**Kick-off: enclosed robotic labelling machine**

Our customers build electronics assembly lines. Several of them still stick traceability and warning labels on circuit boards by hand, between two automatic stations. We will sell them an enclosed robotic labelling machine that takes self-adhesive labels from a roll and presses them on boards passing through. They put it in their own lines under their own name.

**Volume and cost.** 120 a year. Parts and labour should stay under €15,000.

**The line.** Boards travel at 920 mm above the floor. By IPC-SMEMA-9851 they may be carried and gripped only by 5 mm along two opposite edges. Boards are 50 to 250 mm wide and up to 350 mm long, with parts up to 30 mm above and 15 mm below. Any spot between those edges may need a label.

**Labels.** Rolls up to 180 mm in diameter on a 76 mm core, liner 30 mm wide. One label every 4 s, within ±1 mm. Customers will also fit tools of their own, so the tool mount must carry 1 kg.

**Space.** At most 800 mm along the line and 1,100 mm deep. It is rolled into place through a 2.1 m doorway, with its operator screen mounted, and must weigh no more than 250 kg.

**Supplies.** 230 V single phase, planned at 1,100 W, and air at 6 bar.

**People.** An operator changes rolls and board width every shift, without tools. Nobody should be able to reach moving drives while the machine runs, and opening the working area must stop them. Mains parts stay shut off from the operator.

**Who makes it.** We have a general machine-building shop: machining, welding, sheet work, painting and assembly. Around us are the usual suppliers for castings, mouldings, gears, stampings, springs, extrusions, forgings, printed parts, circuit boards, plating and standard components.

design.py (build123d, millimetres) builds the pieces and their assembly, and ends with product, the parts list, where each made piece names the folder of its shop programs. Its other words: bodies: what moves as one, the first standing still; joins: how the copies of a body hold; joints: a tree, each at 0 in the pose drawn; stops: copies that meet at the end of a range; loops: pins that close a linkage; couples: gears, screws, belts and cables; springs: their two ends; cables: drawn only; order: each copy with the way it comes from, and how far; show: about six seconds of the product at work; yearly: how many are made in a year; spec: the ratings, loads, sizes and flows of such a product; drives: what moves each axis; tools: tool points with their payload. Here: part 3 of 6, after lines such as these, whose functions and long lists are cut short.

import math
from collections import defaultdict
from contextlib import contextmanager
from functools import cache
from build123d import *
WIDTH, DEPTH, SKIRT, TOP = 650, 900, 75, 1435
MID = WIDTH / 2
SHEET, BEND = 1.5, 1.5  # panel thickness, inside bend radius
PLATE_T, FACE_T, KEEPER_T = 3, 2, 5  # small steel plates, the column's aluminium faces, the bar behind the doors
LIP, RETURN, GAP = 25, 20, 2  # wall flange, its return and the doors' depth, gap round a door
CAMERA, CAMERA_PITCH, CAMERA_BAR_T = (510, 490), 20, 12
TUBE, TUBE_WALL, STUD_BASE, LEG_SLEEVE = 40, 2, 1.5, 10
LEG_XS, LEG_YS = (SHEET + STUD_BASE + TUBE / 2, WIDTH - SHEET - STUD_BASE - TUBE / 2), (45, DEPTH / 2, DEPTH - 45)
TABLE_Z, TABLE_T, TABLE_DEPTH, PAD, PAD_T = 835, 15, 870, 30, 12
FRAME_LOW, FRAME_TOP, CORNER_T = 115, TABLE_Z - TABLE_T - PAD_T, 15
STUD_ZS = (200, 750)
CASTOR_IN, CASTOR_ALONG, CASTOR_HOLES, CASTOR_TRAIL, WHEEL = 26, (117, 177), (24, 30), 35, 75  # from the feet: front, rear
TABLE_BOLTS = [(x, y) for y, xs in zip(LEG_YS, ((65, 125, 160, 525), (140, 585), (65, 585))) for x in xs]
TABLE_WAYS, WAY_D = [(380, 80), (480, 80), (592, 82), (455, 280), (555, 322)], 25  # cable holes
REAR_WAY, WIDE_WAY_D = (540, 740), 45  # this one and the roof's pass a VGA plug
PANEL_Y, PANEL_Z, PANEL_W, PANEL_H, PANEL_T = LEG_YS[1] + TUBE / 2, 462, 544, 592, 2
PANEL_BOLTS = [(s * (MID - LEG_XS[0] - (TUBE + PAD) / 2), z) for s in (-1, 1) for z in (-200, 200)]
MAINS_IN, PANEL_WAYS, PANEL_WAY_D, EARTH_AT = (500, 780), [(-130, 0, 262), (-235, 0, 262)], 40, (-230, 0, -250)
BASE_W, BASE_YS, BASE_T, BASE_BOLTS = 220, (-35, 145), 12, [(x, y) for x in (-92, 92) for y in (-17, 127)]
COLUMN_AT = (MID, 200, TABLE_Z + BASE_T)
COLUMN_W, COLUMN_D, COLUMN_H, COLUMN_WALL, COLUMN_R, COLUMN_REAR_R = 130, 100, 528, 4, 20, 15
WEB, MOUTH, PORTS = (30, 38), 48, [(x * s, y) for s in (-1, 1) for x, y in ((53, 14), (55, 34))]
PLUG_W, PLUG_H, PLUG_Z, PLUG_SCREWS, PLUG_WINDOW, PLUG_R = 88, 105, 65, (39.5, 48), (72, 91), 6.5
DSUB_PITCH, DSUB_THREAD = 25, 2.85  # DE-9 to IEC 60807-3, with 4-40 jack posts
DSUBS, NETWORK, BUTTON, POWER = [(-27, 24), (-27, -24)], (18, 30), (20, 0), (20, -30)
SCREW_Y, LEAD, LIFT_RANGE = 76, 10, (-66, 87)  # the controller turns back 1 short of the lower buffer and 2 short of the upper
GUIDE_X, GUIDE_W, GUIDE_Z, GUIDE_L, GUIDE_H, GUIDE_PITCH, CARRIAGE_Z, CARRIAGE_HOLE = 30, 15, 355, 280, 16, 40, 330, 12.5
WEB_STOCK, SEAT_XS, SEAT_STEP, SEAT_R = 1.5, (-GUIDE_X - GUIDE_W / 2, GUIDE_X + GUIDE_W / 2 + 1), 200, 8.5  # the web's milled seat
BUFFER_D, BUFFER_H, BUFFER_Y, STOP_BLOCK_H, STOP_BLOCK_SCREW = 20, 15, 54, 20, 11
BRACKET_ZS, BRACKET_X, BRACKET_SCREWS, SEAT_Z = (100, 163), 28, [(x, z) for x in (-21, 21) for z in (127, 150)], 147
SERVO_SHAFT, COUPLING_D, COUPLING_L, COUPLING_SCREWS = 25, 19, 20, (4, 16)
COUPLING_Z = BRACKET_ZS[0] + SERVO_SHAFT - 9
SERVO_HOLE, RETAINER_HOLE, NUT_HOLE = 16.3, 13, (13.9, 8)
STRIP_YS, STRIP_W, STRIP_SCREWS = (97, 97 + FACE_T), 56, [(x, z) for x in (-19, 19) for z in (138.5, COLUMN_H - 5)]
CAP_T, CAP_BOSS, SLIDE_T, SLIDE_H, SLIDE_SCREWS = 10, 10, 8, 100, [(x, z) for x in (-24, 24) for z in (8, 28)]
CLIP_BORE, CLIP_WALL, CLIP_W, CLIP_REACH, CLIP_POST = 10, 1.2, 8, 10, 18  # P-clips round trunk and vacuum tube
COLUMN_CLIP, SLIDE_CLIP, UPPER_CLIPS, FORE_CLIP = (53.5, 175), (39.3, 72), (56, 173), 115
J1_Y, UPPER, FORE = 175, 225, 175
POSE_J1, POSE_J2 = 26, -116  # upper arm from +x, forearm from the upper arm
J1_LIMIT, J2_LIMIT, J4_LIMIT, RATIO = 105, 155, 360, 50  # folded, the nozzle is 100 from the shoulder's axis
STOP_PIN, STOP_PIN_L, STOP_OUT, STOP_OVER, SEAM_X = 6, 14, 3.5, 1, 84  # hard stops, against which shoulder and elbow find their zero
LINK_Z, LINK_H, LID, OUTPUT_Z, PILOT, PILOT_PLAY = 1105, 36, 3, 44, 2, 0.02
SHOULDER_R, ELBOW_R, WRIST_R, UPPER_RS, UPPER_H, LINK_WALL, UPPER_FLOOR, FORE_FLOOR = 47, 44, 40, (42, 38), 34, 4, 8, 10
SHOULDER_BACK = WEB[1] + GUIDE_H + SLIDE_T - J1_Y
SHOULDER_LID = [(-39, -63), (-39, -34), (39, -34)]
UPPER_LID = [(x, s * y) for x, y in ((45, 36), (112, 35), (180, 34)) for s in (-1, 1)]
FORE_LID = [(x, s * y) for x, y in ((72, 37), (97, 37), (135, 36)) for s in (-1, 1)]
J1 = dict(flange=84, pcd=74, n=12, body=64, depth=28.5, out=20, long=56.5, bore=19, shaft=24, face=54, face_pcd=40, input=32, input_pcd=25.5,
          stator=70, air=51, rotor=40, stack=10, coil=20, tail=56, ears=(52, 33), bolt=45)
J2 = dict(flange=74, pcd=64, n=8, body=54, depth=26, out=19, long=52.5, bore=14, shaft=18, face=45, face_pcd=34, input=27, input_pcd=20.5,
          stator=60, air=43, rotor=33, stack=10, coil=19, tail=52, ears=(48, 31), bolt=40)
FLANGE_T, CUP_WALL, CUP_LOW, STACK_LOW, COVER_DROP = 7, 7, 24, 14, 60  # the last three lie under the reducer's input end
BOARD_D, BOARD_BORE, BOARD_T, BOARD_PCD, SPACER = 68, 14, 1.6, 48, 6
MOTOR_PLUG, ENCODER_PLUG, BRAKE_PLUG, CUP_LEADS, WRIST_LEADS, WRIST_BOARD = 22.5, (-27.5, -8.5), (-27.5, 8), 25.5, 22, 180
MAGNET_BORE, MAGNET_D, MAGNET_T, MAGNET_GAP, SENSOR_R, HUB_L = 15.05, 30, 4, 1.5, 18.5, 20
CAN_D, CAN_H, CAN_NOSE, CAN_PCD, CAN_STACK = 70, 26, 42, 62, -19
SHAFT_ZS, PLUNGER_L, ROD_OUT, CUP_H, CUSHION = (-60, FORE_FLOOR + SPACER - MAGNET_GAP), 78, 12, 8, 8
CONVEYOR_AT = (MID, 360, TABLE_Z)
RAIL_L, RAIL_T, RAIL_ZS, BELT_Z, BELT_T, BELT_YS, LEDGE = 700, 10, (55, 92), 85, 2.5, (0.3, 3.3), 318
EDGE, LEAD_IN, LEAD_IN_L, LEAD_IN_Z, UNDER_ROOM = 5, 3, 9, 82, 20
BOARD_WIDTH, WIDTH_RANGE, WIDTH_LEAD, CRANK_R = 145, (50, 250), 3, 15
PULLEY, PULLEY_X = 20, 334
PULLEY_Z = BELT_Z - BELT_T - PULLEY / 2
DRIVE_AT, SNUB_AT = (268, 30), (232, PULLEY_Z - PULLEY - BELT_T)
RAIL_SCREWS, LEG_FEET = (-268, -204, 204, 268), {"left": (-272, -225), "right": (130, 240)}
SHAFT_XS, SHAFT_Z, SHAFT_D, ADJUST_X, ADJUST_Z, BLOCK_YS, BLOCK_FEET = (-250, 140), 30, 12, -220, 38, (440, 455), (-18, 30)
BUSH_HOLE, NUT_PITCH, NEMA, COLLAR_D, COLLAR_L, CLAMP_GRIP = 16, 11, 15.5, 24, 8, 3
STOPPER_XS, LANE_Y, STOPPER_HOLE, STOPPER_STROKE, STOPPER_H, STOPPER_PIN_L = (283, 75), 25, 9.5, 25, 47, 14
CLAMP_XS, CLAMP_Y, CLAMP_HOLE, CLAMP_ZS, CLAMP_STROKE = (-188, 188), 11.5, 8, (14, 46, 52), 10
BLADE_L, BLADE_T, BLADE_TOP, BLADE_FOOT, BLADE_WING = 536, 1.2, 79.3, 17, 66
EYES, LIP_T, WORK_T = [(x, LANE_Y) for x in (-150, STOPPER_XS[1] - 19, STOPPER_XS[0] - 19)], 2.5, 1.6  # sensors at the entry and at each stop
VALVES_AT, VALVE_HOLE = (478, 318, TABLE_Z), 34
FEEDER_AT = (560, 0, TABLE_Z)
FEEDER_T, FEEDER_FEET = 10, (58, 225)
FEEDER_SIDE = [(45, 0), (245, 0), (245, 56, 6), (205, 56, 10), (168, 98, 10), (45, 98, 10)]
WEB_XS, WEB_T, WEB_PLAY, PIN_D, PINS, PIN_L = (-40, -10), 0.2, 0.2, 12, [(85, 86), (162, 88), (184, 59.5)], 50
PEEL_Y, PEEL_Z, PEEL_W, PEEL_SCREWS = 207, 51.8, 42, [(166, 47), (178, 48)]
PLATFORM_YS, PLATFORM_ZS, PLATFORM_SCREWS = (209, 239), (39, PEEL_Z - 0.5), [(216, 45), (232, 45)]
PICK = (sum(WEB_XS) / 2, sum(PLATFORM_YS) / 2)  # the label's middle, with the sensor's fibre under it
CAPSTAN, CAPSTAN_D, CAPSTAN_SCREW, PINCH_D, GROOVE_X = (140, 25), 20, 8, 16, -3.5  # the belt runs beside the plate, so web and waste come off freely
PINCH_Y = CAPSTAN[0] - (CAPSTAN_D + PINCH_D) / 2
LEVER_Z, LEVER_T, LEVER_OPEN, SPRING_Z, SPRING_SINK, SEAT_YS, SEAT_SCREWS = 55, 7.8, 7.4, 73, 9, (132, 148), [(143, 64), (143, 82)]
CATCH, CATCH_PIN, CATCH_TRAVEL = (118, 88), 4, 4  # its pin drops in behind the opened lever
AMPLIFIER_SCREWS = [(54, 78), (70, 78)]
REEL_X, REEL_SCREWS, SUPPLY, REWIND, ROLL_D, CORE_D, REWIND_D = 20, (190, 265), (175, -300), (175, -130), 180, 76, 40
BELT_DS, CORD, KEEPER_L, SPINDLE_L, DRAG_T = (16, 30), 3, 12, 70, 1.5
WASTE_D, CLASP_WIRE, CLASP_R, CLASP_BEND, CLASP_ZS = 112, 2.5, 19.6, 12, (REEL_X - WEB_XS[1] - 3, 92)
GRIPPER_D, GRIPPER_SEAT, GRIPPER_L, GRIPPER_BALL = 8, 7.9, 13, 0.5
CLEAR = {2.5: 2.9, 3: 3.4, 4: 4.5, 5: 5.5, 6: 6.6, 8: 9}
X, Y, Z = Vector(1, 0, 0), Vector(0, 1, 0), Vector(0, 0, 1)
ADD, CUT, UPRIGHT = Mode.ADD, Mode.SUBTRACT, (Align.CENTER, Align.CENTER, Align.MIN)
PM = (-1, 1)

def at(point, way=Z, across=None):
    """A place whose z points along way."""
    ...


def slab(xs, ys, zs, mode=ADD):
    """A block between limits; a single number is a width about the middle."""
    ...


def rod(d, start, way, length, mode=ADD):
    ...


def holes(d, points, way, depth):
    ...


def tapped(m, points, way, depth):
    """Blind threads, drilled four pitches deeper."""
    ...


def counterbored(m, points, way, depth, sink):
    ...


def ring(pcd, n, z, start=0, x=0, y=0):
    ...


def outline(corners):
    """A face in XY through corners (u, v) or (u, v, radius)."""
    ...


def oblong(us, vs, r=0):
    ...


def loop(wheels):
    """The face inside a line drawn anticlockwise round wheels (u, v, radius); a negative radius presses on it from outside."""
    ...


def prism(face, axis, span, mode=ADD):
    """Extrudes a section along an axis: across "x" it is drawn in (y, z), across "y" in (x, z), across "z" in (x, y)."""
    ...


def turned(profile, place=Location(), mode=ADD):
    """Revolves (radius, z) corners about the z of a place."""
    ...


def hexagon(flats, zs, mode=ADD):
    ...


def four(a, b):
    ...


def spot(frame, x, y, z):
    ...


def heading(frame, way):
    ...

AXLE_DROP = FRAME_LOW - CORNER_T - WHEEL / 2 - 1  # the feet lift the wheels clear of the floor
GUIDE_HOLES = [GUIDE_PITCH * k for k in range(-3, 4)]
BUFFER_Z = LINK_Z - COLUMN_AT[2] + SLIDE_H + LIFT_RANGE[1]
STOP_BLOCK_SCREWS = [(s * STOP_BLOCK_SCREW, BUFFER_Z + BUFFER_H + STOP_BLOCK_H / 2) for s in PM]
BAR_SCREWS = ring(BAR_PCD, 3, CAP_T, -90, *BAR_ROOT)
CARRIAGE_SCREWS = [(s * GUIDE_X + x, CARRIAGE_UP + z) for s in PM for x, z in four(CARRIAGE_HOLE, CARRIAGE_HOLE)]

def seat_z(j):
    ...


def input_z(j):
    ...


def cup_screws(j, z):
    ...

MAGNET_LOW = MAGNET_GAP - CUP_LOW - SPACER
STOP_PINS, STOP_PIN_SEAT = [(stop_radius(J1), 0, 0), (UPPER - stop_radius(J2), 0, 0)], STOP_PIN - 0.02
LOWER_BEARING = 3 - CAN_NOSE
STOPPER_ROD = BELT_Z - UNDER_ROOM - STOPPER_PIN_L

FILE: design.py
@cache
def make_stopper_rod():
    with BuildPart() as piston:
        turned([(0, 5), (5.95, 5), (5.95, 11), (3, 11), (3, STOPPER_ROD), (1.5, STOPPER_ROD), (1.5, STOPPER_ROD - 7), (0, STOPPER_ROD - 7)])
    return piston.part


@cache
def make_clamp_cylinder():
    """Its back lies on y = 0."""
    low, top, _ = CLAMP_ZS
    with BuildPart() as body:
        prism(oblong(26, (0, 19), 1), "z", (low, top))
        holes(10, [(0, CLAMP_Y, low + 8)], Z, 5 + CLAMP_STROKE)
        holes(4.05, [(x, CLAMP_Y, low + 8) for x in (-CLAMP_HOLE, 0, CLAMP_HOLE)], Z, top - low)
        holes(CLEAR[3], [(s * CLAMP_HOLE, 0, low + 4) for s in PM], Y, 19)
    return body.part


@cache
def make_clamp_rod():
    low, top, face = CLAMP_ZS
    with BuildPart() as piston:
        prism(oblong(26, (EDGE, 18), 1), "z", (top + 0.5, face))
        for x in (-CLAMP_HOLE, 0, CLAMP_HOLE):
            rod(4, (x, CLAMP_Y, low + 9), Z, top - low - 8)
        rod(9.9, (0, CLAMP_Y, low + 8), Z, 5)
        holes(3, [(s * CLAMP_HOLE, CLAMP_Y, face) for s in PM], -Z, 5.4)
    return piston.part


@cache
def make_board_sensor():
    with BuildPart() as sensor:
        slab(11, 25, (0, 4))
        prism(oblong(11, 11, 1), "z", (0, 34))
        holes(6, [(0, 0, 34)], -Z, 1)
        holes(CLEAR[3], [(0, 9 * s, 0) for s in PM], Z, 4)
    return sensor.part


@cache
def make_valve_block():
    with BuildPart() as block:
        slab(2 * VALVE_HOLE + 10, 30, (0, 5))
        slab(56, (-3, 15), (0, 66))
        for z in (16, 43):  # coils
            slab((-28, -17), (-15, -3), (z, z + 20))
        slab((-26, 28), (15, 27), (45, 61))  # the third valve
        holes(CLEAR[4], [(s * VALVE_HOLE, 0, 0) for s in PM], Z, 5)
    return block.part


@cache
def make_valve():
    with BuildPart() as valve:
        prism(oblong((-17, 26), (2, 18), 2), "y", (-15, -3))
    return valve.part


# ================================================================ feeder
@cache
def make_feeder_plate():
    with BuildPart() as plate:
        prism(outline(FEEDER_SIDE), "x", (0, FEEDER_T))
        on = lambda points: [(0, y, z) for y, z in points]
        holes(22.2, on([CAPSTAN]), X, FEEDER_T)  # NEMA 17
        counterbored(3, on([(CAPSTAN[0] + y, CAPSTAN[1] + z) for y, z in four(NEMA, NEMA)]), X, FEEDER_T, 3.5)
        for d, points in ((CLEAR[5], PINS), (CLEAR[3], PEEL_SCREWS), (CLEAR[4], PLATFORM_SCREWS), (5, [(PINCH_Y, LEVER_Z)]), (3, SEAT_SCREWS + AMPLIFIER_SCREWS), (8, [CATCH])):
            holes(d, on(points), X, FEEDER_T)
        holes(10.5, on([(PINCH_Y - 2, CAPSTAN[1])]), X, FEEDER_T)  # room for the end of the pinch roller's screw as the lever swings
        tapped(5, [(FEEDER_T / 2, y, 0) for y in FEEDER_FEET], Z, 11)
    return plate.part


@cache
def make_reel_plate():
    """Hangs under the table"""
    with BuildPart() as plate:
        prism(outline([(150, -TABLE_T), (150, SUPPLY[1] - 25, 20), (200, SUPPLY[1] - 25, 20), (280, -60, 20), (280, -TABLE_T)]), "x", (0, FEEDER_T))
        holes(10, [(0, *SUPPLY), (0, *REWIND)], X, FEEDER_T)
        tapped(5, [(FEEDER_T / 2, y, -TABLE_T) for y in REEL_SCREWS], -Z, 11)
    return plate.part


@cache
def make_guide_pin():
    with BuildPart() as pin:
        turned([(0, 0), (PIN_D / 2, 0), (PIN_D / 2, PIN_L - 1), (PIN_D / 2 - 1, PIN_L), (0, PIN_L)])
        tapped(5, [(0, 0, 0)], Z, 11)
    return pin.part


@cache
def make_peel_plate():
    with BuildPart() as plate:
        prism(outline([(160, PEEL_Z, 1), (160, PEEL_Z - 10.5, 1), (PEEL_Y, PEEL_Z - 1.2, 0.45), (PEEL_Y, PEEL_Z, 0.45)]), "x", (-PEEL_W, 0))
        tapped(3, [(0, y, z) for y, z in PEEL_SCREWS], -X, 7)
    return plate.part


@cache
def make_label_platform():
    """Ridged and non-stick, so that the label lifts off."""
    with BuildPart() as platform:
        slab((-PEEL_W, 0), PLATFORM_YS, PLATFORM_ZS)
        for k in range(6):
            slab((-39 + 6 * k, -35 + 6 * k), PLATFORM_YS, (PLATFORM_ZS[1] - 1, PLATFORM_ZS[1]), CUT)
        tapped(4, [(0, y, z) for y, z in PLATFORM_SCREWS], -X, 9)
        holes(3, [(*PICK, PLATFORM_ZS[0])], Z, PLATFORM_ZS[1] - PLATFORM_ZS[0])
    return platform.part


def cord_groove(r, z, d):
    return [(r, z - CORD / 2 - 0.1), (d / 2 - CORD / 2, z - CORD / 2 - 0.1), (d / 2 - CORD / 2, z + CORD / 2 + 0.1), (r, z + CORD / 2 + 0.1)]


@cache
def make_capstan():
    """Its axis is z, from the feeder plate outward"""
    r = CAPSTAN_D / 2
    with BuildPart() as capstan:
        turned([(2.505, 15), (2.505, 0.5), (r, 0.5), *cord_groove(r, -GROOVE_X, BELT_DS[0]), (r, 44), (0, 44), (0, 15)])
        holes(3, [(r, 0, CAPSTAN_SCREW)], -X, r)
    return capstan.part


@cache
def make_pinch_lever():
    """Its origin is the pivot"""
    with BuildPart() as lever:
        prism(oblong(12, (CAPSTAN[1] - LEVER_Z - 6, 38), 5), "x", (-LEVER_T, 0))
        holes(6.02, [(0, 0, 0)], -X, LEVER_T)
        holes(5, [(0, 0, CAPSTAN[1] - LEVER_Z)], -X, LEVER_T)
        holes(6.2, [(-LEVER_T / 2, 6, SPRING_Z - LEVER_Z)], -Y, 3)
    return lever.part


@cache
def make_spring_seat():
    with BuildPart() as block:
        prism(oblong(SEAT_YS, (SPRING_Z - 14, SPRING_Z + 14), 2), "x", (-LEVER_T - 0.4, 0))
        holes(CLEAR[3], [(0, y, z) for y, z in SEAT_SCREWS], -X, 10)
        holes(6.2, [(-LEVER_T / 2 - 0.2, SEAT_YS[0], SPRING_Z)], Y, SPRING_SINK)
    return block.part


@cache
def make_catch_body():
    """Its hexagon stands on z = 0."""
    with BuildPart() as body:
        hexagon(10, (0, 6))
        rod(8, (0, 0, 0), -Z, FEEDER_T - 0.5)
        holes(CATCH_PIN + 0.1, [(0, 0, 6)], -Z, FEEDER_T + 6)
    return body.part


@cache
def make_catch_pin():
    """Sprung towards -z; it rides on the shut lever."""
    knob = 6 + CATCH_TRAVEL
    with BuildPart() as pin:
        turned([(0, -FEEDER_T - 0.1), (CATCH_PIN / 2, -FEEDER_T - 0.1), (CATCH_PIN / 2, knob), (5, knob), (5, knob + 7), (9, knob + 10), (9, knob + 16, 3), (0, knob + 16)])
    return pin.part


SPRING_YS, SPRING_D, SPRING_WIRE, SPRING_COILS, SPRING_FREE = (PINCH_Y + 3, SEAT_YS[0] + SPRING_SINK), 5.6, 0.9, 10, 21  # 31 N, which is 19 N at the nip


@cache
def make_pinch_spring():
    with BuildPart() as spring:
        rod(SPRING_D, (0, 0, 0), Z, SPRING_YS[1] - SPRING_YS[0])
        holes(SPRING_D - 2 * SPRING_WIRE, [(0, 0, 0)], Z, SPRING_YS[1] - SPRING_YS[0])
    return spring.part


@cache
def make_supply_hub():
    """For 76 mm cores; its axis is z, from the reel plate outward"""
    r, back, end = CORE_D / 2 - 0.15, REEL_X - WEB_XS[1], SPINDLE_L - DRAG_T
    with BuildPart() as hub:
        turned([(6.05, 0), (15, 0), (15, back - 5), (44, back - 5), (44, back), (r, back), (r, end - 0.5), (r - 0.5, end), (6.05, end)])
        for s in PM:  # ball plungers grip the core, so that the hub's brake reaches the roll
            holes(GRIPPER_SEAT, [(s * CORE_D / 2, 0, REEL_X - PICK[0])], X * -s, GRIPPER_L + GRIPPER_BALL)
    return hub.part


@cache
def make_core_gripper():
    """Its ball, pressed in by 1, touches z = 0."""
    with BuildPart() as plunger:
        r, top = GRIPPER_D / 2, -GRIPPER_BALL
        turned([(0, top - GRIPPER_L), (r, top - GRIPPER_L), (r, top - 0.7), (r - 0.7, top), (1.6, top), (0.5, -0.05), (0, 0)])
    return plunger.part


@cache
def make_roll_keeper():
    """Slides on the supply hub, against the roll; it is thick enough to keep the screw's knurled nut off the labels"""
    with BuildPart() as keeper:
        turned([(CORE_D / 2 + 0.1, 0), (47, 0), (47, KEEPER_L), (CORE_D / 2 + 0.1, KEEPER_L)])
        holes(4, [(47, 0, KEEPER_L / 2)], -X, 10)
    return keeper.part


@cache
def make_rewind_hub():
    """Its flange backs the waste of a whole roll"""
    r, back = REWIND_D / 2, REEL_X - WEB_XS[1] - 1
    with BuildPart() as hub:
        turned([(6.15, 0.3), (12, 0.3), (12, back - 10), (r, back - 10), *cord_groove(r, REEL_X - GROOVE_X, BELT_DS[1]), (r, back - 3), (WASTE_D / 2, back - 3), (WASTE_D / 2, back), (r, back),
                (r, SPINDLE_L - 0.3), (6.15, SPINDLE_L - 0.3)])
        holes(CLASP_WIRE + 0.4, [(0, s * (CLASP_R + 0.6), CLASP_ZS[0]) for s in PM], Z, SPINDLE_L)  # grooves for the clasp
    return hub.part


@cache
def make_liner_clasp():
    """A hairpin that springs on the hub and holds the liner's end; pulled out, it leaves the coil slack"""
    with BuildPart() as clasp:
        with BuildLine(Plane.YZ) as wire:
            FilletPolyline((-CLASP_R, CLASP_ZS[0]), (-CLASP_R, CLASP_ZS[1]), (CLASP_R, CLASP_ZS[1]), (CLASP_R, CLASP_ZS[0]), radius=CLASP_BEND)
        with BuildSketch(Plane((0, -CLASP_R, CLASP_ZS[0]))):
            Circle(CLASP_WIRE / 2)
        sweep(path=wire.wire())
    return clasp.part


@cache
def make_rewind_belt():
    with BuildPart() as belt:
        path = loop([(*CAPSTAN, BELT_DS[0] / 2), (*REWIND, BELT_DS[1] / 2)]).outer_wire()
        with BuildSketch(Plane(path @ 0, z_dir=path % 0)):
            Circle(CORD / 2)
        sweep(path=path)
    return belt.part


@cache
def make_label_web():
    """Off the roll, over the pins, round the peel edge and the capstan, and on to the rewind."""
    def path(t):
        r = PIN_D / 2
        return loop([(*SUPPLY, ROLL_D / 2 + t), (SUPPLY[0] + 200, SUPPLY[1], 10 + t), (*REWIND, t - WEB_T - CLASP_R - CLASP_WIRE / 2), (*CAPSTAN, t - WEB_T - CAPSTAN_D / 2),
                     (PEEL_Y - 0.5, PEEL_Z - 0.7, 0.7 + t), (*PINS[2], t - WEB_T - r), (*PINS[1], r + t), (*PINS[0], r + t)])
    with BuildPart() as web:
        prism(path(WEB_T), "x", WEB_XS)
        prism(path(0), "x", WEB_XS, CUT)
        slab(200, (REWIND[0], 500), (-500, -20), CUT)
        slab(200, 1000, (-500, SUPPLY[1] - 10), CUT)
    return web.part


@cache
def make_label_sensor():
    with BuildPart() as sensor:
        prism(oblong((47, 79), (64, 92), 2), "x", (0, 30))
        holes(CLEAR[3], [(0, y, z) for y, z in AMPLIFIER_SCREWS], X, 30)
    return sensor.part


# ================================================================ where each copy sits, and the order of assembly
places, bodies, joins, steps, fasteners = defaultdict(list), defaultdict(list, frame=[]), [], [[]], {}
joints, couples, drives, stops, loops, boards = [], [], [], [], [], []
WORLD, earths = Location(), {}


def put(piece, *where, body="frame"):
    names = [f"{piece}-{len(places[piece]) + k + 1}" for k in range(len(where))]
    places[piece] += where
    bodies[body] += names
    return names


def step(names, way, travel):
    """travel is a length along way, or a list of that length and the moves that follow it."""
    first, *more = travel if isinstance(travel, list) else [travel]
    steps[-1].append({"put": names, **({"path": [list(move) for move in (way * first, *more)]} if more else {"from": list(way), "travel": travel})})


def join(kind, names, *others):
    joins.extend([a, b, kind] for a in names for b in others)


def fit(piece, where, way=Z, travel=60, body="frame", **held):
    """Puts copies on in one step; held names their joins, as weld=[copies]."""
    names = put(piece, *(where if isinstance(where, list) else [where]), body=body)
    step(names, way, travel)
    for kind, others in held.items():
        join(kind, names, *others)
    return names


def unit(parts, where, way=Z, travel=60):
    """The parts of a bought unit, each (piece, body), go on together."""
    names = [put(piece, where, body=body)[0] for piece, body in parts]
    step(names, way, travel)
    return names


def wound(piece, where, body="frame"):
    names = put(piece, where, body=body)
    steps[-1].append({"put": names, "in_place": "threaded"})
    return names


@contextmanager
def aside(name, way, travel):
    steps.append([])
    yield
    group = steps.pop()
    steps[-1].append({"group": name, "steps": group})
    step(["@" + name], way, travel)


def screws(kind, m, length, frame, points, way, body="frame", travel=None):
    """Screws whose heads bear at points of a frame and look along way."""
    piece = f"{kind} screw M{m}x{length}"
    fasteners[piece] = {"bought": f"{dict(Cap='ISO4762', Button='ISO7380', Flat='ISO10642', Set='ISO4026')[kind]} M{m}x{length}"}
    return fit(piece, [frame * at(p, way) for p in points], heading(frame, way), travel or length + 4, body)


def clinch(m, sheet, points, way, body="frame", thick=SHEET):
    """Clinch nuts on the inner face of holes whose points lie on the outer face."""
    return fit(f"Clinch nut M{m}", [at(Vector(p) + way * thick, way) for p in points], way, 4, body, press=sheet)


def earth_stud(name, sheet, point, way, body="frame"):
    """A welded stud, masked from the powder, with ring terminal and nut"""
    earths[name] = body, at(point, way)
    for piece, z, held in (("Earth stud", 0, {"weld": sheet}), ("Earth terminal", STUD_BASE, {}), ("Flange nut M4", STUD_BASE + 1, {})):
        fit(piece, at(point, way) * Pos(0, 0, z), way, 14, body, **held)


def joint(name, kind, on, point, axis, span=None, **more):
    joints.append({"name": name, "type": kind, "on": on, "moves": name, "at": list(point), "axis": list(axis), **({"range": list(span)} if span else {}), **more})


def driver_board(frame, way, length, body):
    """A board on three spacers, over a face at z = 0 of frame."""
    boards.append(frame * Pos(0, 0, SPACER))
    fit("Board spacer", [frame * Pos(p) for p in ring(BOARD_PCD, 3, 0, 60)], way, 8, body)
    fit("Driver board", boards[-1], way, 30, body)
    screws("Cap", 3, length, frame, ring(BOARD_PCD, 3, SPACER + BOARD_T, 60), Z, body)


def bearing(size, where, way, fixed, turning, travel=30):
    return unit([(f"Bearing {size} outer", fixed), (f"Bearing {size} inner", turning)], where, way, travel)


def cable_clip(frame, post, length, body):
    """A P-clip on a spacer, over a face at z = 0 of frame."""
    way = heading(frame, Z)
    fit("Clip post" if post == CLIP_POST else "Board spacer", frame * Pos(-CLIP_REACH, 0, 0), way, 12, body)
    fit("Cable clip", frame * Pos(0, 0, post), way, 12, body)
    screws("Cap", 3, length, frame, [(-CLIP_REACH, 0, post + SHEET)], Z, body)


# ---- Frame: MIG-welded, then powder-coated
legs = {(0, 0): fit("Frame leg", Pos(LEG_XS[0], LEG_YS[0], FRAME_LOW))[0]}
low_z, high_z, low_tubes, cross = FRAME_LOW + TUBE / 2, FRAME_TOP - TUBE / 2, [], []
cross_at = lambda k, z: at((LEG_XS[0] + TUBE / 2, LEG_YS[k], z), X, Y)
side_at = lambda i, k, z: at((LEG_XS[i], LEG_YS[k - 1] + TUBE / 2, z), Y, -X)
for k in range(3):
    if k:
        sides = [fit("Side tube", side_at(i, k, low_z), Y, weld=[legs[i, k - 1]]) for i in (0, 1)]
        legs[0, k] = fit("Frame leg", Pos(LEG_XS[0], LEG_YS[k], FRAME_LOW), Y, weld=sides[0])[0]
        low_tubes += sides[0] + sides[1]
    low_tubes += fit("Cross tube", cross_at(k, low_z), X if k == 0 else Z, weld=[legs[0, k]])
    legs[1, k] = fit("Frame leg", Pos(LEG_XS[1], LEG_YS[k], FRAME_LOW), X, weld=low_tubes[-1:] + (sides[1] if k else []))[0]
floor = fit("Bay floor", Pos(0, 0, FRAME_LOW + TUBE), Z, 700, weld=low_tubes)
for k in range(3):
    cross += fit("Cross tube", cross_at(k, high_z), weld=[legs[0, k], legs[1, k]])
    for i in (0, 1) if k else ():
        fit("Side tube", side_at(i, k, high_z), weld=[legs[i, k - 1], legs[i, k]])
for (i, k), leg in legs.items():
    fit("Leg sleeve", [at((LEG_XS[i] - TUBE / 2, LEG_YS[k], z), X) for z in STUD_ZS], X * (2 * i - 1), weld=[leg])
keeper = fit("Door keeper", Pos(MID, RETURN, FRAME_LOW + 10), -Y, weld=[low_tubes[0], cross[0]])
for x, y in TABLE_BOLTS:
    fit("Frame pad", Pos(x, y, FRAME_TOP), weld=[cross[LEG_YS.index(y)]])
for x, z in PANEL_BOLTS:
    fit("Frame pad", at((MID + x, PANEL_Y - PANEL_T, PANEL_Z + z), -Y), Y, weld=[legs[int(x > 0), 1]])
CORNERS = [(i, k, 1 - 2 * i, 1 - k) for k in (0, 2) for i in (0, 1)]  # leg, and the way inward
for i, k, sx, sy in CORNERS:
    fit("Corner plate", at((LEG_XS[i], LEG_YS[k], FRAME_LOW - CORNER_T / 2), Z * (sx * sy), X * sx), -Z, weld=[legs[i, k]])
for n, (i, k, sx, sy) in enumerate(CORNERS, 1):
    castor = Pos(LEG_XS[i] + sx * CASTOR_IN, LEG_YS[k] + sy * CASTOR_ALONG[k > 0], FRAME_LOW - CORNER_T)
    axle = castor * at((0, -CASTOR_TRAIL, -AXLE_DROP), X)
    step(put("Castor plate", castor) + put("Castor fork", castor, body=f"castor {n}") + put("Castor wheel", axle, body=f"wheel {n}"), -Z, 30)
    screws("Cap", 6, 16, castor, [(x, y, -2.5) for x, y in four(*CASTOR_HOLES)], -Z, travel=120)
    joint(f"castor {n}", "hinge", "frame", castor.position, Z)
    joint(f"wheel {n}", "hinge", f"castor {n}", axle.position, X)
    with aside(f"foot {n}", -Z, 60):
        unit([("Foot", "frame"), ("Foot pad", "frame")], Pos(LEG_XS[i], LEG_YS[k], 0))
        fit("Foot nut", Pos(LEG_XS[i], LEG_YS[k], FRAME_LOW - CORNER_T - 8))
for name, x, y in (("left", 90, 110), ("right", WIDTH - 90, 110), ("rear", 430, 800)):
    earth_stud(f"{name} floor", floor, (x, y, FRAME_LOW + TUBE + SHEET), Z)
fit("Mains gland", Pos(*MAINS_IN, FRAME_LOW + TUBE) * Rot(180, 0, 0), -Z, 20)
fit("Gland nut", Pos(*MAINS_IN, FRAME_LOW + TUBE + SHEET), Z, 20)

# ---- Table, with conveyor and feeder
ON_CONVEYOR, ON_FEEDER, UNDER = Pos(CONVEYOR_AT), Pos(FEEDER_AT), -TABLE_T


def conveyor_side(name, y, s, body):
    """Rail, motor, pulleys, belt and clamp of one side; its inner face lies at y and looks along s."""
    side, inward = ON_CONVEYOR * Pos(0, y, 0), Y * s
    fit("Conveyor rail", side * Rot(0, 0, 90 - 90 * s), body=body)
    screws("Cap", 3, 40, side, [(x, -s * RAIL_T / 2, RAIL_ZS[1] - 4) for x in RAIL_SCREWS], Z, body)
    motor = unit([("Stepper", body), ("Stepper shaft", name)], side * at((DRIVE_AT[0], -s * RAIL_T, DRIVE_AT[1]), inward), -inward, 30)
    screws("Cap", 3, 10, side, [(DRIVE_AT[0] + x, -s * 3.5, DRIVE_AT[1] + z) for x, z in four(NEMA, NEMA)], inward, body)
    axis = side * at((DRIVE_AT[0], 0, DRIVE_AT[1]), inward)
    pulley = fit("Drive pulley", axis, inward, 20, name)
    screws("Set", 3, 5, axis, [(7, 0, 11)], X, name)
    joint(name, "hinge", body, axis.position, Y)
    drives.append({"joint": name, "by": motor, "rated": 0.4, "peak": 0.55, "speed": 1500})
    idlers = []
    for k, (x, z) in enumerate([(-PULLEY_X, PULLEY_Z), (PULLEY_X, PULLEY_Z), SNUB_AT], 1):
        axis = side * at((x, 0, z), inward)
        idlers += fit("Idler pulley", axis, inward, 15, f"{name} idler {k}")
        fit("Shoulder screw 6x3", axis, inward, 20, body)
        joint(f"{name} idler {k}", "hinge", body, axis.position, Y)
    belt = wound("Conveyor belt", side * Pos(0, s * sum(BELT_YS) / 2, 0), body)
    couples.extend({"follows": f"{name} idler {k}", "drive": name, "between": [idler, pulley[0]], "belt": belt[0], **({"crossed": True} if k == 3 else {})} for k, idler in enumerate(idlers, 1))
    clamp, facing = name.replace("belt", "clamp"), side * Rot(0, 0, 90 - 90 * s)
    for x in CLAMP_XS:
        cylinder = unit([("Clamp cylinder", body), ("Clamp rod", clamp)], facing * Pos(x, 0, 0), inward, 30)
        screws("Cap", 3, 25, facing, [(x + k * CLAMP_HOLE, 19, CLAMP_ZS[0] + 4) for k in PM], Y, body)
    fit("Clamp plate", facing, inward, 30, clamp)
    screws("Button", 3, 6, facing, [(x + k * CLAMP_HOLE, CLAMP_Y, CLAMP_ZS[2] + BLADE_T) for x in CLAMP_XS for k in PM], Z, clamp)
    joint(clamp, "slide", body, side.position, Z, (0, CLAMP_STROKE))
    drives.append({"joint": clamp, "by": cylinder, "rated": 80, "peak": 94, "speed": 200})  # both cylinders together

with aside("table", Z, 450):
    table = fit("Table", Pos(0, 0, TABLE_Z))
    fit("Table bush", [Pos(*p, TABLE_Z) for p in TABLE_WAYS], Z, 20, press=table)
    fit("Wide table bush", Pos(*REAR_WAY, TABLE_Z), Z, 20, press=table)
    fit("Rear seal", Pos(*REAR_WAY, TABLE_Z), Z, 20, press=["Wide table bush-1"])
    # feeder
    fit("Reel plate", ON_FEEDER * Pos(REEL_X, 0, 0), -Z)
    screws("Cap", 5, 25, ON_FEEDER, [(REEL_X + FEEDER_T / 2, y, 0) for y in REEL_SCREWS], Z)
    with aside("feeder", Z, 110):
        fit("Feeder plate", ON_FEEDER)
        feed_motor = unit([("Stepper", "frame"), ("Stepper shaft", "feed")], ON_FEEDER * at((FEEDER_T, *CAPSTAN), -X), X, 30)
        screws("Cap", 3, 10, ON_FEEDER, [(3.5, CAPSTAN[0] + y, CAPSTAN[1] + z) for y, z in four(NEMA, NEMA)], -X)
        feed_axis = ON_FEEDER * at((0, *CAPSTAN), -X)
        fit("Capstan", feed_axis, -X, 20, "feed")
        screws("Set", 3, 8, feed_axis, [(10, 0, CAPSTAN_SCREW)], X, "feed")
        pins = fit("Guide pin", [ON_FEEDER * at((0, *p), -X) for p in PINS], -X)
        screws("Cap", 5, 20, ON_FEEDER, [(FEEDER_T, *p) for p in PINS], X)
        fit("Peel plate", ON_FEEDER, -X)
        screws("Cap", 3, 16, ON_FEEDER, [(FEEDER_T, *p) for p in PEEL_SCREWS], X)
        fit("Label platform", ON_FEEDER, -X)
        screws("Cap", 4, 16, ON_FEEDER, [(FEEDER_T, *p) for p in PLATFORM_SCREWS], X)
        fit("Fibre head", ON_FEEDER * Pos(*PICK, PLATFORM_ZS[1] - 2 - 18), -Z, 14)
        fit("Fibre nut", ON_FEEDER * Pos(*PICK, PLATFORM_ZS[0] - 2.4), -Z, 10)
        fit("Pinch lever", ON_FEEDER * Pos(-0.1, PINCH_Y, LEVER_Z), -X, body="pinch lever")
        fit("Shoulder screw 6x8", ON_FEEDER * at((0, PINCH_Y, LEVER_Z), -X), -X, 20)
        pinch_axis = ON_FEEDER * at((-0.1 - LEVER_T, PINCH_Y, CAPSTAN[1]), -X)
        fit("Pinch roller", pinch_axis * Pos(0, 0, 0.2), -X, body="pinch roller")
        fit("Shoulder screw 6x35", pinch_axis, -X, 45, "pinch lever")
        spring_ends = [spot(ON_FEEDER, -0.1 - LEVER_T / 2, y, SPRING_Z) for y in SPRING_YS]
        fit("Pinch spring", at(spring_ends[0], Y), Y, 8)
        fit("Spring seat", ON_FEEDER, Y, 4)
        screws("Cap", 3, 16, ON_FEEDER, [(-LEVER_T - 0.4, *p) for p in SEAT_SCREWS], -X)
        for pin, p in zip(pins, PINS[:2]):  # collars guide both edges of the web, and are set to its width
            for x in (WEB_XS[1] + WEB_PLAY + COLLAR_L, WEB_XS[0] - WEB_PLAY):
                collar = ON_FEEDER * at((x, *p), -X, -Y)
                fit("Web collar", collar, -X, PIN_L, clamp=[pin])
                screws("Cap", 3, 10, collar, [((SHAFT_D + COLLAR_D) / 4, CLAMP_GRIP, COLLAR_L / 2)], Y)
        unit([("Catch body", "frame"), ("Catch pin", "pinch catch")], ON_FEEDER * at((FEEDER_T, *CATCH), X), X, 20)
        fit("Label sensor", ON_FEEDER * Pos(FEEDER_T, 0, 0), X)
        screws("Cap", 3, 35, ON_FEEDER, [(FEEDER_T + 30, *p) for p in AMPLIFIER_SCREWS], X)
    screws("Cap", 5, 25, ON_FEEDER, [(FEEDER_T / 2, y, UNDER) for y in FEEDER_FEET], -Z)
    for name, centre in (("Supply", SUPPLY), ("Rewind", REWIND)):
        axis = ON_FEEDER * at((REEL_X, *centre), -X)
        fit(f"{name} hub", axis, -X, 80, name.lower())
        if centre is SUPPLY:  # the wave washer's drag keeps the web taut, and the feed is ramped so that the roll doesn't overrun it
            fit("Drag washer", axis * Pos(0, 0, SPINDLE_L - DRAG_T - 0.1), -X, 10)
            for s in PM:
                fit("Core gripper", axis * at((s * CORE_D / 2, 0, REEL_X - PICK[0]), X * s), Y * s, 20, "supply", press=["Supply hub-1"])
        fit("Shoulder screw 12x70", axis, -X, 90)
        joint(name.lower(), "hinge", "frame", axis.position, X)
    fit("Liner clasp", axis, -X, 50, "rewind", clamp=["Rewind hub-1"])
    fit("Label roll", ON_FEEDER * at((WEB_XS[1], *SUPPLY), -X), -X, 60, "supply")
    on_keeper = ON_FEEDER * at((WEB_XS[0], *SUPPLY), -X)
    fit("Roll keeper", on_keeper, -X, 30, "supply")
    keeper_screw = screws("Set", 4, 20, on_keeper, [(CORE_D / 2 - 0.15 + 20, 0, KEEPER_L / 2)], X, "supply")
    fit("Keeper nut", on_keeper * at((48, 0, KEEPER_L / 2), X), heading(on_keeper, X), 20, "supply", glue=keeper_screw)  # with threadlocker, so that the screw turns with it
    wound("Rewind belt", ON_FEEDER * at((GROOVE_X, 0, 0), X))
    wound("Label web", ON_FEEDER)
    # stoppers, sensors and valves
    for k, x in enumerate(STOPPER_XS, 1):
        name, stopper = f"stopper {k}", ON_CONVEYOR * Pos(x, LANE_Y, 0)
        cylinder = unit([("Stopper cylinder", "frame"), ("Stopper rod", name)], stopper)
        screws("Cap", 3, 50, stopper, [(STOPPER_HOLE * s, 0, STOPPER_H - 3) for s in PM], Z)
        fit("Stopper pin", stopper * Pos(0, 0, STOPPER_ROD), body=name)
        screws("Cap", 3, 12, stopper, [(0, 0, STOPPER_ROD + 7)], Z, name)
        joint(name, "slide", "frame", stopper.position, Z, (0, STOPPER_STROKE))
        drives.append({"joint": name, "by": cylinder, "rated": 60, "peak": 68, "speed": 200})
    fit("Board sensor", [ON_CONVEYOR * Pos(x, y, 0) for x, y in EYES], Z, 100)
    screws("Cap", 3, 10, ON_CONVEYOR, [(x, y + 9 * s, 4) for x, y in EYES for s in PM], Z)
    step(put("Valve block", Pos(VALVES_AT)) + put("Valve", *[Pos(VALVES_AT) * Pos(0, 0, z) for z in (16, 43)]), Z, 100)
    screws("Cap", 4, 12, Pos(VALVES_AT), [(s * VALVE_HOLE, 0, 5) for s in PM], Z)
    # conveyor
    with aside("front rail", Z, 110):
        step(put("Front left leg", ON_CONVEYOR) + put("Front right leg", ON_CONVEYOR), Z, 60)
        conveyor_side("front belt", 0, 1, "frame")
        fit("Plain bush", ON_CONVEYOR * at((ADJUST_X, -RAIL_T, ADJUST_Z), -Y), -Y, 15, press=["Front left leg-1"])
    screws("Cap", 5, 25, ON_CONVEYOR, [(x, -RAIL_T / 2, UNDER) for feet in LEG_FEET.values() for x in feet], -Z)
    rear, outer = ON_CONVEYOR * Pos(0, BOARD_WIDTH, 0), BOARD_WIDTH + RAIL_T
    with aside("rear rail", Y, 80):
        step(put("Rear left leg", rear, body="width") + put("Rear right leg", rear, body="width"), Z, 60)
        conveyor_side("rear belt", BOARD_WIDTH, -1, "width")
        fit("Ball bush", [ON_CONVEYOR * at((x, outer, SHAFT_Z), Y) for x in SHAFT_XS], Y, 30, "width")
        screws("Cap", 4, 12, ON_CONVEYOR, [(x, outer + 6, SHAFT_Z + s * BUSH_HOLE) for x in SHAFT_XS for s in PM], Y, "width")
        fit("Width nut", ON_CONVEYOR * at((ADJUST_X, outer, ADJUST_Z), Y), Y, 20, "width")
        screws("Cap", 3, 12, ON_CONVEYOR, [(ADJUST_X, outer + 5, ADJUST_Z + s * NUT_PITCH) for s in PM], Y, "width")
        adjust = ON_CONVEYOR * at((ADJUST_X, 0, ADJUST_Z), Y)
        fit("Width screw", adjust, Y, 220, "handwheel")
        fit("Guide shaft", [ON_CONVEYOR * at((x, 0, SHAFT_Z), Y) for x in SHAFT_XS], Y, 200)
        for y, s, travel in ((WIDTH_RANGE[0] - 14, -1, 60), (WIDTH_RANGE[1] + RAIL_T + 6, 1, 220)):
            collar = ON_CONVEYOR * at((SHAFT_XS[0], y, SHAFT_Z), Y * s, X * -s)
            fit("Stop collar", collar, Y * s, travel, clamp=["Guide shaft-1"])
            screws("Cap", 3, 10, collar, [((SHAFT_D + COLLAR_D) / 4, CLAMP_GRIP, COLLAR_L / 2)], Y)
    for x in SHAFT_XS:
        block = ON_CONVEYOR * Pos(x, sum(BLOCK_YS) / 2, 0)
        with aside(f"shaft block at {x}", Y, 25):
            fit("Shaft block", block)
            if x < 0:
                fit("Plain bush", ON_CONVEYOR * at((ADJUST_X, BLOCK_YS[0], ADJUST_Z), -Y), -Y, 15, press=["Shaft block-1"])
        screws("Cap", 5, 25, block, [(f, 0, UNDER) for f in BLOCK_FEET], -Z)
        screws("Set", 4, 10, block, [(0, 0, SHAFT_Z + 16)], Z)
    wheel = ON_CONVEYOR * at((ADJUST_X, -RAIL_T - 1.05, ADJUST_Z), -Y)
    fit("Handwheel", wheel, -Y, 30, "handwheel")
    screws("Set", 4, 6, wheel, [(9.5, 0, 6)], X, "handwheel")
    crank = wheel * Pos(0, -CRANK_R, 24)
    fit("Crank grip", crank, -Y, 20, "crank grip")
    fit("Shoulder screw 6x35", crank, -Y, 50, "handwheel")
screws("Cap", 8, 25, WORLD, [(x, y, TABLE_Z) for x, y in TABLE_BOLTS], Z, travel=130)

joint("feed", "hinge", "frame", feed_axis.position, X)
joint("pinch lever", "hinge", "frame", spot(ON_FEEDER, 0, PINCH_Y, LEVER_Z), -X, (0, LEVER_OPEN))
joint("pinch roller", "hinge", "pinch lever", pinch_axis.position, X)
joint("pinch catch", "slide", "frame", spot(ON_FEEDER, 0, *CATCH), -X, (0, CATCH_TRAVEL), after={"pinch lever": LEVER_OPEN}, holds_by="hand")  # pulled by hand, it springs back
joint("handwheel", "hinge", "frame", adjust.position, Y, [(BOARD_WIDTH - w) * 360 / WIDTH_LEAD for w in WIDTH_RANGE[::-1]])
joint("crank grip", "hinge", "handwheel", crank.position, Y)
joint("width", "slide", "frame", rear.position, Y, [w - BOARD_WIDTH for w in WIDTH_RANGE])
stops += [{"joint": "width", "at": w - BOARD_WIDTH, "between": ["Ball bush-1", f"Stop collar-{k}"]} for k, w in enumerate(WIDTH_RANGE, 1)]
stops += [{"joint": "pinch lever", "at": 0, "between": ["Pinch roller-1", "Capstan-1"]}, {"joint": "pinch lever", "at": LEVER_OPEN, "between": ["Pinch lever-1", "Spring seat-1"]}]
couples += [{"follows": "width", "drive": "handwheel", "ratio": -WIDTH_LEAD / 360, "between": ["Width nut-1", "Width screw-1"]},
            {"follows": "rewind", "drive": "feed", "between": ["Rewind hub-1", "Capstan-1"], "belt": "Rewind belt-1"},
            {"follows": "pinch roller", "drive": "feed", "between": ["Pinch roller-1", "Capstan-1"], "friction": True}]
drives.append({"joint": "feed", "by": feed_motor, "rated": 0.4, "peak": 0.55, "speed": 860})

# ---- Arm
ON_COLUMN = Pos(COLUMN_AT)
ON_SCREW = ON_COLUMN * Pos(0, SCREW_Y, 0)
ON_SHOULDER = Pos(MID, COLUMN_AT[1] + J1_Y, LINK_Z)
ON_UPPER = ON_SHOULDER * Pos(0, 0, OUTPUT_Z - PILOT) * Rot(0, 0, POSE_J1)
ON_FORE = ON_SHOULDER * Rot(0, 0, POSE_J1) * Pos(UPPER, 0, 0) * Rot(0, 0, POSE_J2)
ON_WRIST = ON_FORE * Pos(FORE, 0, 0)


def rotary_drive(name, j, size, link, tail, body, rated, peak):
    """Reducer, motor, encoder, board and cover of the shoulder or the elbow."""
    rotor, motor, end = f"{name.lower()} rotor", j["stator"], link * Rot(0, 0, tail) * Pos(0, 0, input_z(j))
    seated = Pos(0, 0, seat_z(j))
    gear = put(f"Reducer {size} housing", link * seated, body=body) + put(f"Reducer {size} input", end * Pos(0, 0, -input_z(j)) * seated, body=rotor)
    gear += put(f"Reducer {size} output", Pos(link.position) * Rot(0, 0, POSE_J1) * seated, body="shoulder")
    step(gear, Z, 50)
    screws("Cap", 3, 12, link, ring(j["pcd"], j["n"], seat_z(j) + FLANGE_T), Z, body)
    hub = fit(f"{name} hub", end, -Z, 20, rotor)
    screws("Cap", 3, 8, end, ring(j["input_pcd"], 6, -4), -Z, rotor)
    magnets = fit(f"Rotor {motor}", end * Pos(0, 0, -STACK_LOW), -Z, 30, rotor, glue=hub)
    carrier = fit(f"{name} carrier", end, -Z, 15, rotor, glue=hub)
    fit("Encoder ring", end * Pos(0, 0, MAGNET_LOW), -Z, 10, rotor, glue=carrier)
    with aside(f"{name.lower()} stator", -Z, 50):
        cup = fit(f"{name} cup", end, body=body)
        stator = unit([(f"Stator {motor}", body), (f"Winding {motor}", body)], end * Pos(0, 0, -STACK_LOW), Z, 40)
        join("glue", stator[:1], *cup)
    screws("Cap", 3, j["bolt"], end, cup_screws(j, -CUP_LOW), -Z, body)
    driver_board(end * Pos(0, 0, -CUP_LOW) * Rot(180, 0, 0), -Z, 12, body)
    fit(f"{name} cover", link * Rot(0, 0, tail), -Z, 80, body)
    screws("Cap", 3, 8, link * Rot(0, 0, tail), [(j["ears"][0], s * j["ears"][1], -4) for s in PM], -Z, body)
    joint(rotor, "hinge", body, link.position, Z)
    couples.append({"follows": rotor, "drive": name.lower(), "ratio": -RATIO if body == "lift" else RATIO, "between": [gear[1], gear[2 if body == "lift" else 0]], "unit": True})
    drives.append({"joint": name.lower(), "by": [stator[0], magnets[0]], "rated": rated, "peak": peak, "speed": 360})


joint("lift", "slide", "frame", ON_SCREW.position, Z, LIFT_RANGE)
joint("shoulder", "hinge", "lift", ON_SHOULDER.position, Z, (90 - J1_LIMIT - POSE_J1, 90 + J1_LIMIT - POSE_J1))
joint("elbow", "hinge", "shoulder", ON_FORE.position, Z, (-J2_LIMIT - POSE_J2, J2_LIMIT - POSE_J2))
joint("roll", "hinge", "elbow", ON_WRIST.position, Z, (-J4_LIMIT, J4_LIMIT))
joint("cushion", "slide", "roll", ON_WRIST.position, Z, (0, CUSHION), holds_by="load")  # the label pushes it in, and its own spring out
joint("lift screw", "hinge", "frame", ON_SCREW.position, Z)
with aside("column", Z, 120):
    fit("Column", ON_COLUMN)
    driver_board(ON_COLUMN * at((0, WEB[0], PLUG_Z), -Y) * Rot(0, 0, -90), -Y, 14, "frame")
    with aside("connector panel", -Y, 30):
        on_panel = ON_COLUMN * Pos(0, 0, PLUG_Z)
        fit("Connector panel", on_panel)
        fit("D-sub socket", [on_panel * Pos(x, 0, z) for x, z in DSUBS], Y, 15)
        fit("Jack post", [on_panel * at((x, -2, z + s * DSUB_PITCH / 2), -Y) for x, z in DSUBS for s in PM], -Y, 10)
        for piece, (x, z) in (("Network socket", NETWORK), ("Power button", BUTTON), ("Power socket", POWER)):
            fit(piece, on_panel * at((x, -2, z), -Y), -Y, 20)
            fit("Panel nut", on_panel * at((x, 0, z), Y), Y, 20)
    screws("Button", 3, 6, on_panel, [(x, -2, z) for x, z in four(*PLUG_SCREWS)], -Y)
    for s in PM:
        step(put("Guide rail", ON_COLUMN * Pos(s * GUIDE_X, WEB[1], GUIDE_Z)) + put("Guide carriage", ON_COLUMN * Pos(s * GUIDE_X, WEB[1], CARRIAGE_Z), body="lift"), Y, 80)
        for covered in (False, True):
            screws("Cap", 3, 12, ON_COLUMN, [(s * GUIDE_X, WEB[1] + 5.5, GUIDE_Z + z) for z in GUIDE_HOLES if (abs(GUIDE_Z + z - CARRIAGE_Z) < 35) == covered], Y)
        steps[-1][-1]["aside"] = {bodies["lift"][-1]: [0, 0, 2 * GUIDE_PITCH]}
    with aside("lift stop", Y, 70):
        fit("Stop block", ON_COLUMN)
        fit("Lift buffer", ON_COLUMN * Pos(0, BUFFER_Y, BUFFER_Z), -Z, 20)
    screws("Cap", 5, 25, ON_COLUMN, [(x, BUFFER_Y + BUFFER_D / 2 - 8.5, z) for x, z in STOP_BLOCK_SCREWS], Y)
    cable_clip(ON_COLUMN * at((COLUMN_CLIP[0], WEB[1] + WEB_STOCK, COLUMN_CLIP[1]), Y), SPACER, 14, "frame")
    with aside("lift", Y, 80):
        fit("Shoulder", ON_SHOULDER, body="lift")
        rotary_drive("Shoulder", J1, 17, ON_SHOULDER, -90, "lift", 16, 34)
        fit("Shoulder lid", ON_SHOULDER * Pos(0, 0, LINK_H), body="lift")
        screws("Flat", 3, 8, ON_SHOULDER, [(x, y, LINK_H + LID) for x, y in SHOULDER_LID], Z, "lift")
        on_slide, on_nut = ON_SHOULDER * Pos(0, SHOULDER_BACK, 0), ON_SHOULDER * Pos(0, SCREW_Y - J1_Y, 0)
        fit("Slide plate", on_slide, -Y, 20, "lift")
        screws("Cap", 5, 20, on_slide, [(x, -SLIDE_T, z) for x, z in SLIDE_SCREWS], -Y, "lift")
        step(put("Ball screw", ON_SCREW * Pos(0, 0, BRACKET_ZS[1]), body="lift screw") + put("Ball nut", on_nut, body="lift"), -Z, 300)
        nut_screws = screws("Cap", 4, 16, on_nut, [(x, y, -10) for x, y in four(*NUT_HOLE)], -Z, "lift")
        join("press", bearing(608, ON_SCREW * Pos(0, 0, COLUMN_H - CAP_BOSS), Z, "frame", "lift screw")[1:], "Ball screw-1")
        with aside("drive bracket", -Z, 60):
            fit("Drive bracket", ON_SCREW)
            for z in (SEAT_Z, SEAT_Z + 8):
                bearing(6000, ON_SCREW * Pos(0, 0, z), Z, "frame", "lift screw")
            retainer = fit("Bearing retainer", ON_SCREW * Pos(0, 0, BRACKET_ZS[1]))
            screws("Flat", 3, 8, ON_SCREW, [(x, y, BRACKET_ZS[1] + 3) for x, y in four(RETAINER_HOLE, RETAINER_HOLE)], Z)
            lower_buffer = fit("Lower buffer", ON_SCREW * Pos(0, 0, BRACKET_ZS[1] + PLATE_T), Z, 20, glue=retainer)  # with cyanoacrylate
        fit("Screw lock nut", ON_SCREW * Pos(0, 0, SEAT_Z - 6), -Z, 52, "lift screw")
        coupling = ON_SCREW * Pos(0, 0, COUPLING_Z)
        fit("Coupling", coupling, -Z, 42, "lift screw", clamp=["Ball screw-1", "Lift rotor-1"])
        lift_motor = unit([("Lift servo", "frame"), ("Lift rotor", "lift screw")], ON_SCREW * Pos(0, 0, BRACKET_ZS[0]), -Z, 30)
        screws("Cap", 4, 12, ON_SCREW, [(x, y, BRACKET_ZS[0] - 5) for x, y in four(SERVO_HOLE, SERVO_HOLE)], -Z)
        screws("Cap", 2.5, 8, coupling, [((8 + COUPLING_D) / 4, CLAMP_GRIP, z) for z in COUPLING_SCREWS], Y, "lift screw", 24)
    screws("Cap", 5, 60, ON_COLUMN, [(x, STRIP_YS[0] - 5.5, z) for x, z in BRACKET_SCREWS], Y)
    screws("Cap", 3, 8, on_slide, [(x, -3.5, z) for x, z in CARRIAGE_SCREWS], Y, "lift")
    cable_clip(on_slide * at((SLIDE_CLIP[0], 0, SLIDE_CLIP[1]), Y), CLIP_POST, 25, "lift")
    fit("Column strip", ON_COLUMN, Z, COLUMN_H + 10)
    fit("Column cap", ON_COLUMN * Pos(0, 0, COLUMN_H), Z, 20)
    screws("Cap", 6, 16, ON_COLUMN, [(x, y, COLUMN_H + CAP_T - 6.5) for x, y in PORTS], Z)
    screws("Button", 3, 8, ON_COLUMN, [(x, STRIP_YS[1], z) for x, z in STRIP_SCREWS], Y)
    fit("Base plate", ON_COLUMN, -Z)
    screws("Flat", 6, 25, ON_COLUMN, [(x, y, -BASE_T) for x, y in PORTS], -Z)
screws("Cap", 8, 25, ON_COLUMN, [(x, y, 0) for x, y in BASE_BOLTS], Z)
couples.append({"follows": "lift screw", "drive": "lift", "ratio": -360 / LEAD, "between": ["Ball screw-1", "Ball nut-1"], "unit": True})
drives.append({"joint": "lift", "by": lift_motor, "rated": 180, "peak": 540, "speed": 500, "brake": True})
stops.append({"joint": "lift", "at": LIFT_RANGE[0], "between": [nut_screws[0], lower_buffer[0]]})
stops.append({"joint": "lift", "at": LIFT_RANGE[1], "between": ["Slide plate-1", "Lift buffer-1"]})

with aside("upper arm", Z, 60):
    link = fit("Upper arm", ON_UPPER, body="shoulder")
    fit("Stop pin", [ON_UPPER * Pos(p) * Pos(0, 0, UPPER_FLOOR + 0.5 - STOP_PIN_L) for p in STOP_PINS], -Z, 12, "shoulder", press=link)
    for x in UPPER_CLIPS:
        cable_clip(ON_UPPER * at((x, 0, UPPER_FLOOR), Z, -Y), SPACER, 14, "shoulder")
screws("Cap", 3, 10, ON_UPPER, ring(J1["face_pcd"], J1["n"], UPPER_FLOOR), Z, "shoulder")
with aside("forearm", -Z, 15):
    fit("Forearm", ON_FORE, body="elbow")
    rotary_drive("Elbow", J2, 14, ON_FORE, 0, "elbow", 5.4, 18)
    with aside("wrist", -Z, 25):
        fit("Wrist can", ON_WRIST, body="elbow")
        unit([("Stator 50", "elbow"), ("Winding 50", "elbow")], ON_WRIST * Pos(0, 0, CAN_STACK), Z, 30)
        join("glue", ["Stator 50-1"], "Wrist can-1")
        with aside("wrist shaft", Z, 70):
            fit("Wrist shaft", ON_WRIST, body="roll")
            fit("Rotor 50", ON_WRIST * Pos(0, 0, CAN_STACK), Z, 40, "roll", glue=["Wrist shaft-1"])
            for z, way in ((LOWER_BEARING, -Z), (PILOT, Z)):  # pressed on by their inner rings
                join("press", bearing(6802, ON_WRIST * Pos(0, 0, z), way, "elbow", "roll")[1:], "Wrist shaft-1")
        fit("Preload washer", ON_WRIST * Pos(0, 0, PILOT + 5 - 0.1), Z, 15, "elbow")
    screws("Cap", 3, 16, ON_WRIST, ring(CAN_PCD, 4, FORE_FLOOR), Z, "elbow")
    fit("Encoder ring", ON_WRIST * Pos(0, 0, SHAFT_ZS[1] - MAGNET_T), Z, 30, "roll", glue=["Wrist shaft-1"])
    cable_clip(ON_FORE * at((FORE_CLIP, 0, FORE_FLOOR), Z, -Y), SPACER, 14, "elbow")
    driver_board(ON_WRIST * Pos(0, 0, FORE_FLOOR) * Rot(0, 0, WRIST_BOARD), Z, 14, "elbow")
    unit([("Swivel stem", "roll"), ("Swivel elbow", "elbow")], ON_WRIST * Pos(0, 0, SHAFT_ZS[1]), Z, 30)
    for lid in ("Elbow lid", "Forearm lid"):
        fit(lid, ON_FORE * Pos(0, 0, LINK_H), Z, 20, "elbow")
    screws("Flat", 3, 8, ON_FORE, [(x, y, LINK_H + LID) for x, y in FORE_LID], Z, "elbow")
    unit([("Plunger body", "roll"), ("Plunger rod", "cushion")], ON_WRIST * Pos(0, 0, SHAFT_ZS[0]), -Z, 10)
    ON_CUP = ON_WRIST * Pos(0, 0, SHAFT_ZS[0] - PLUNGER_L - ROD_OUT)
    fit("Suction cup", ON_CUP, -Z, 10, "cushion")
screws("Cap", 3, 10, ON_UPPER, ring(J2["face_pcd"], J2["n"], UPPER_FLOOR, x=UPPER), Z, "shoulder")
fit("Cable liner", [ON_UPPER * Pos(x, 0, UPPER_FLOOR) for x in (0, UPPER)], Z, 120, "shoulder", glue=["Upper arm-1"])
fit("Upper lid", ON_UPPER * Pos(0, 0, UPPER_H), body="shoulder")
screws("Flat", 3, 8, ON_UPPER, [(x, y, UPPER_H + LID) for x, y in UPPER_LID], Z, "shoulder")
drives.append({"joint": "roll", "by": ["Stator 50-1", "Rotor 50-1"], "rated": 0.42, "peak": 1.2, "speed": 2600})
ON_CAP = ON_COLUMN * Pos(0, 0, COLUMN_H)
with aside("camera", Z, 30):
    fit("Camera bar", ON_CAP)
    ON_CAMERA = Pos(*CAMERA, ON_CAP.position.Z + CAP_T)
    fit("Camera", ON_CAMERA, -Z)
    screws("Cap", 3, 16, ON_CAMERA, [(s * CAMERA_PITCH / 2, 0, CAMERA_BAR_T) for s in PM], Z)
screws("Cap", 5, 20, ON_CAP * Pos(0, 0, CAMERA_BAR_T), BAR_SCREWS, Z)
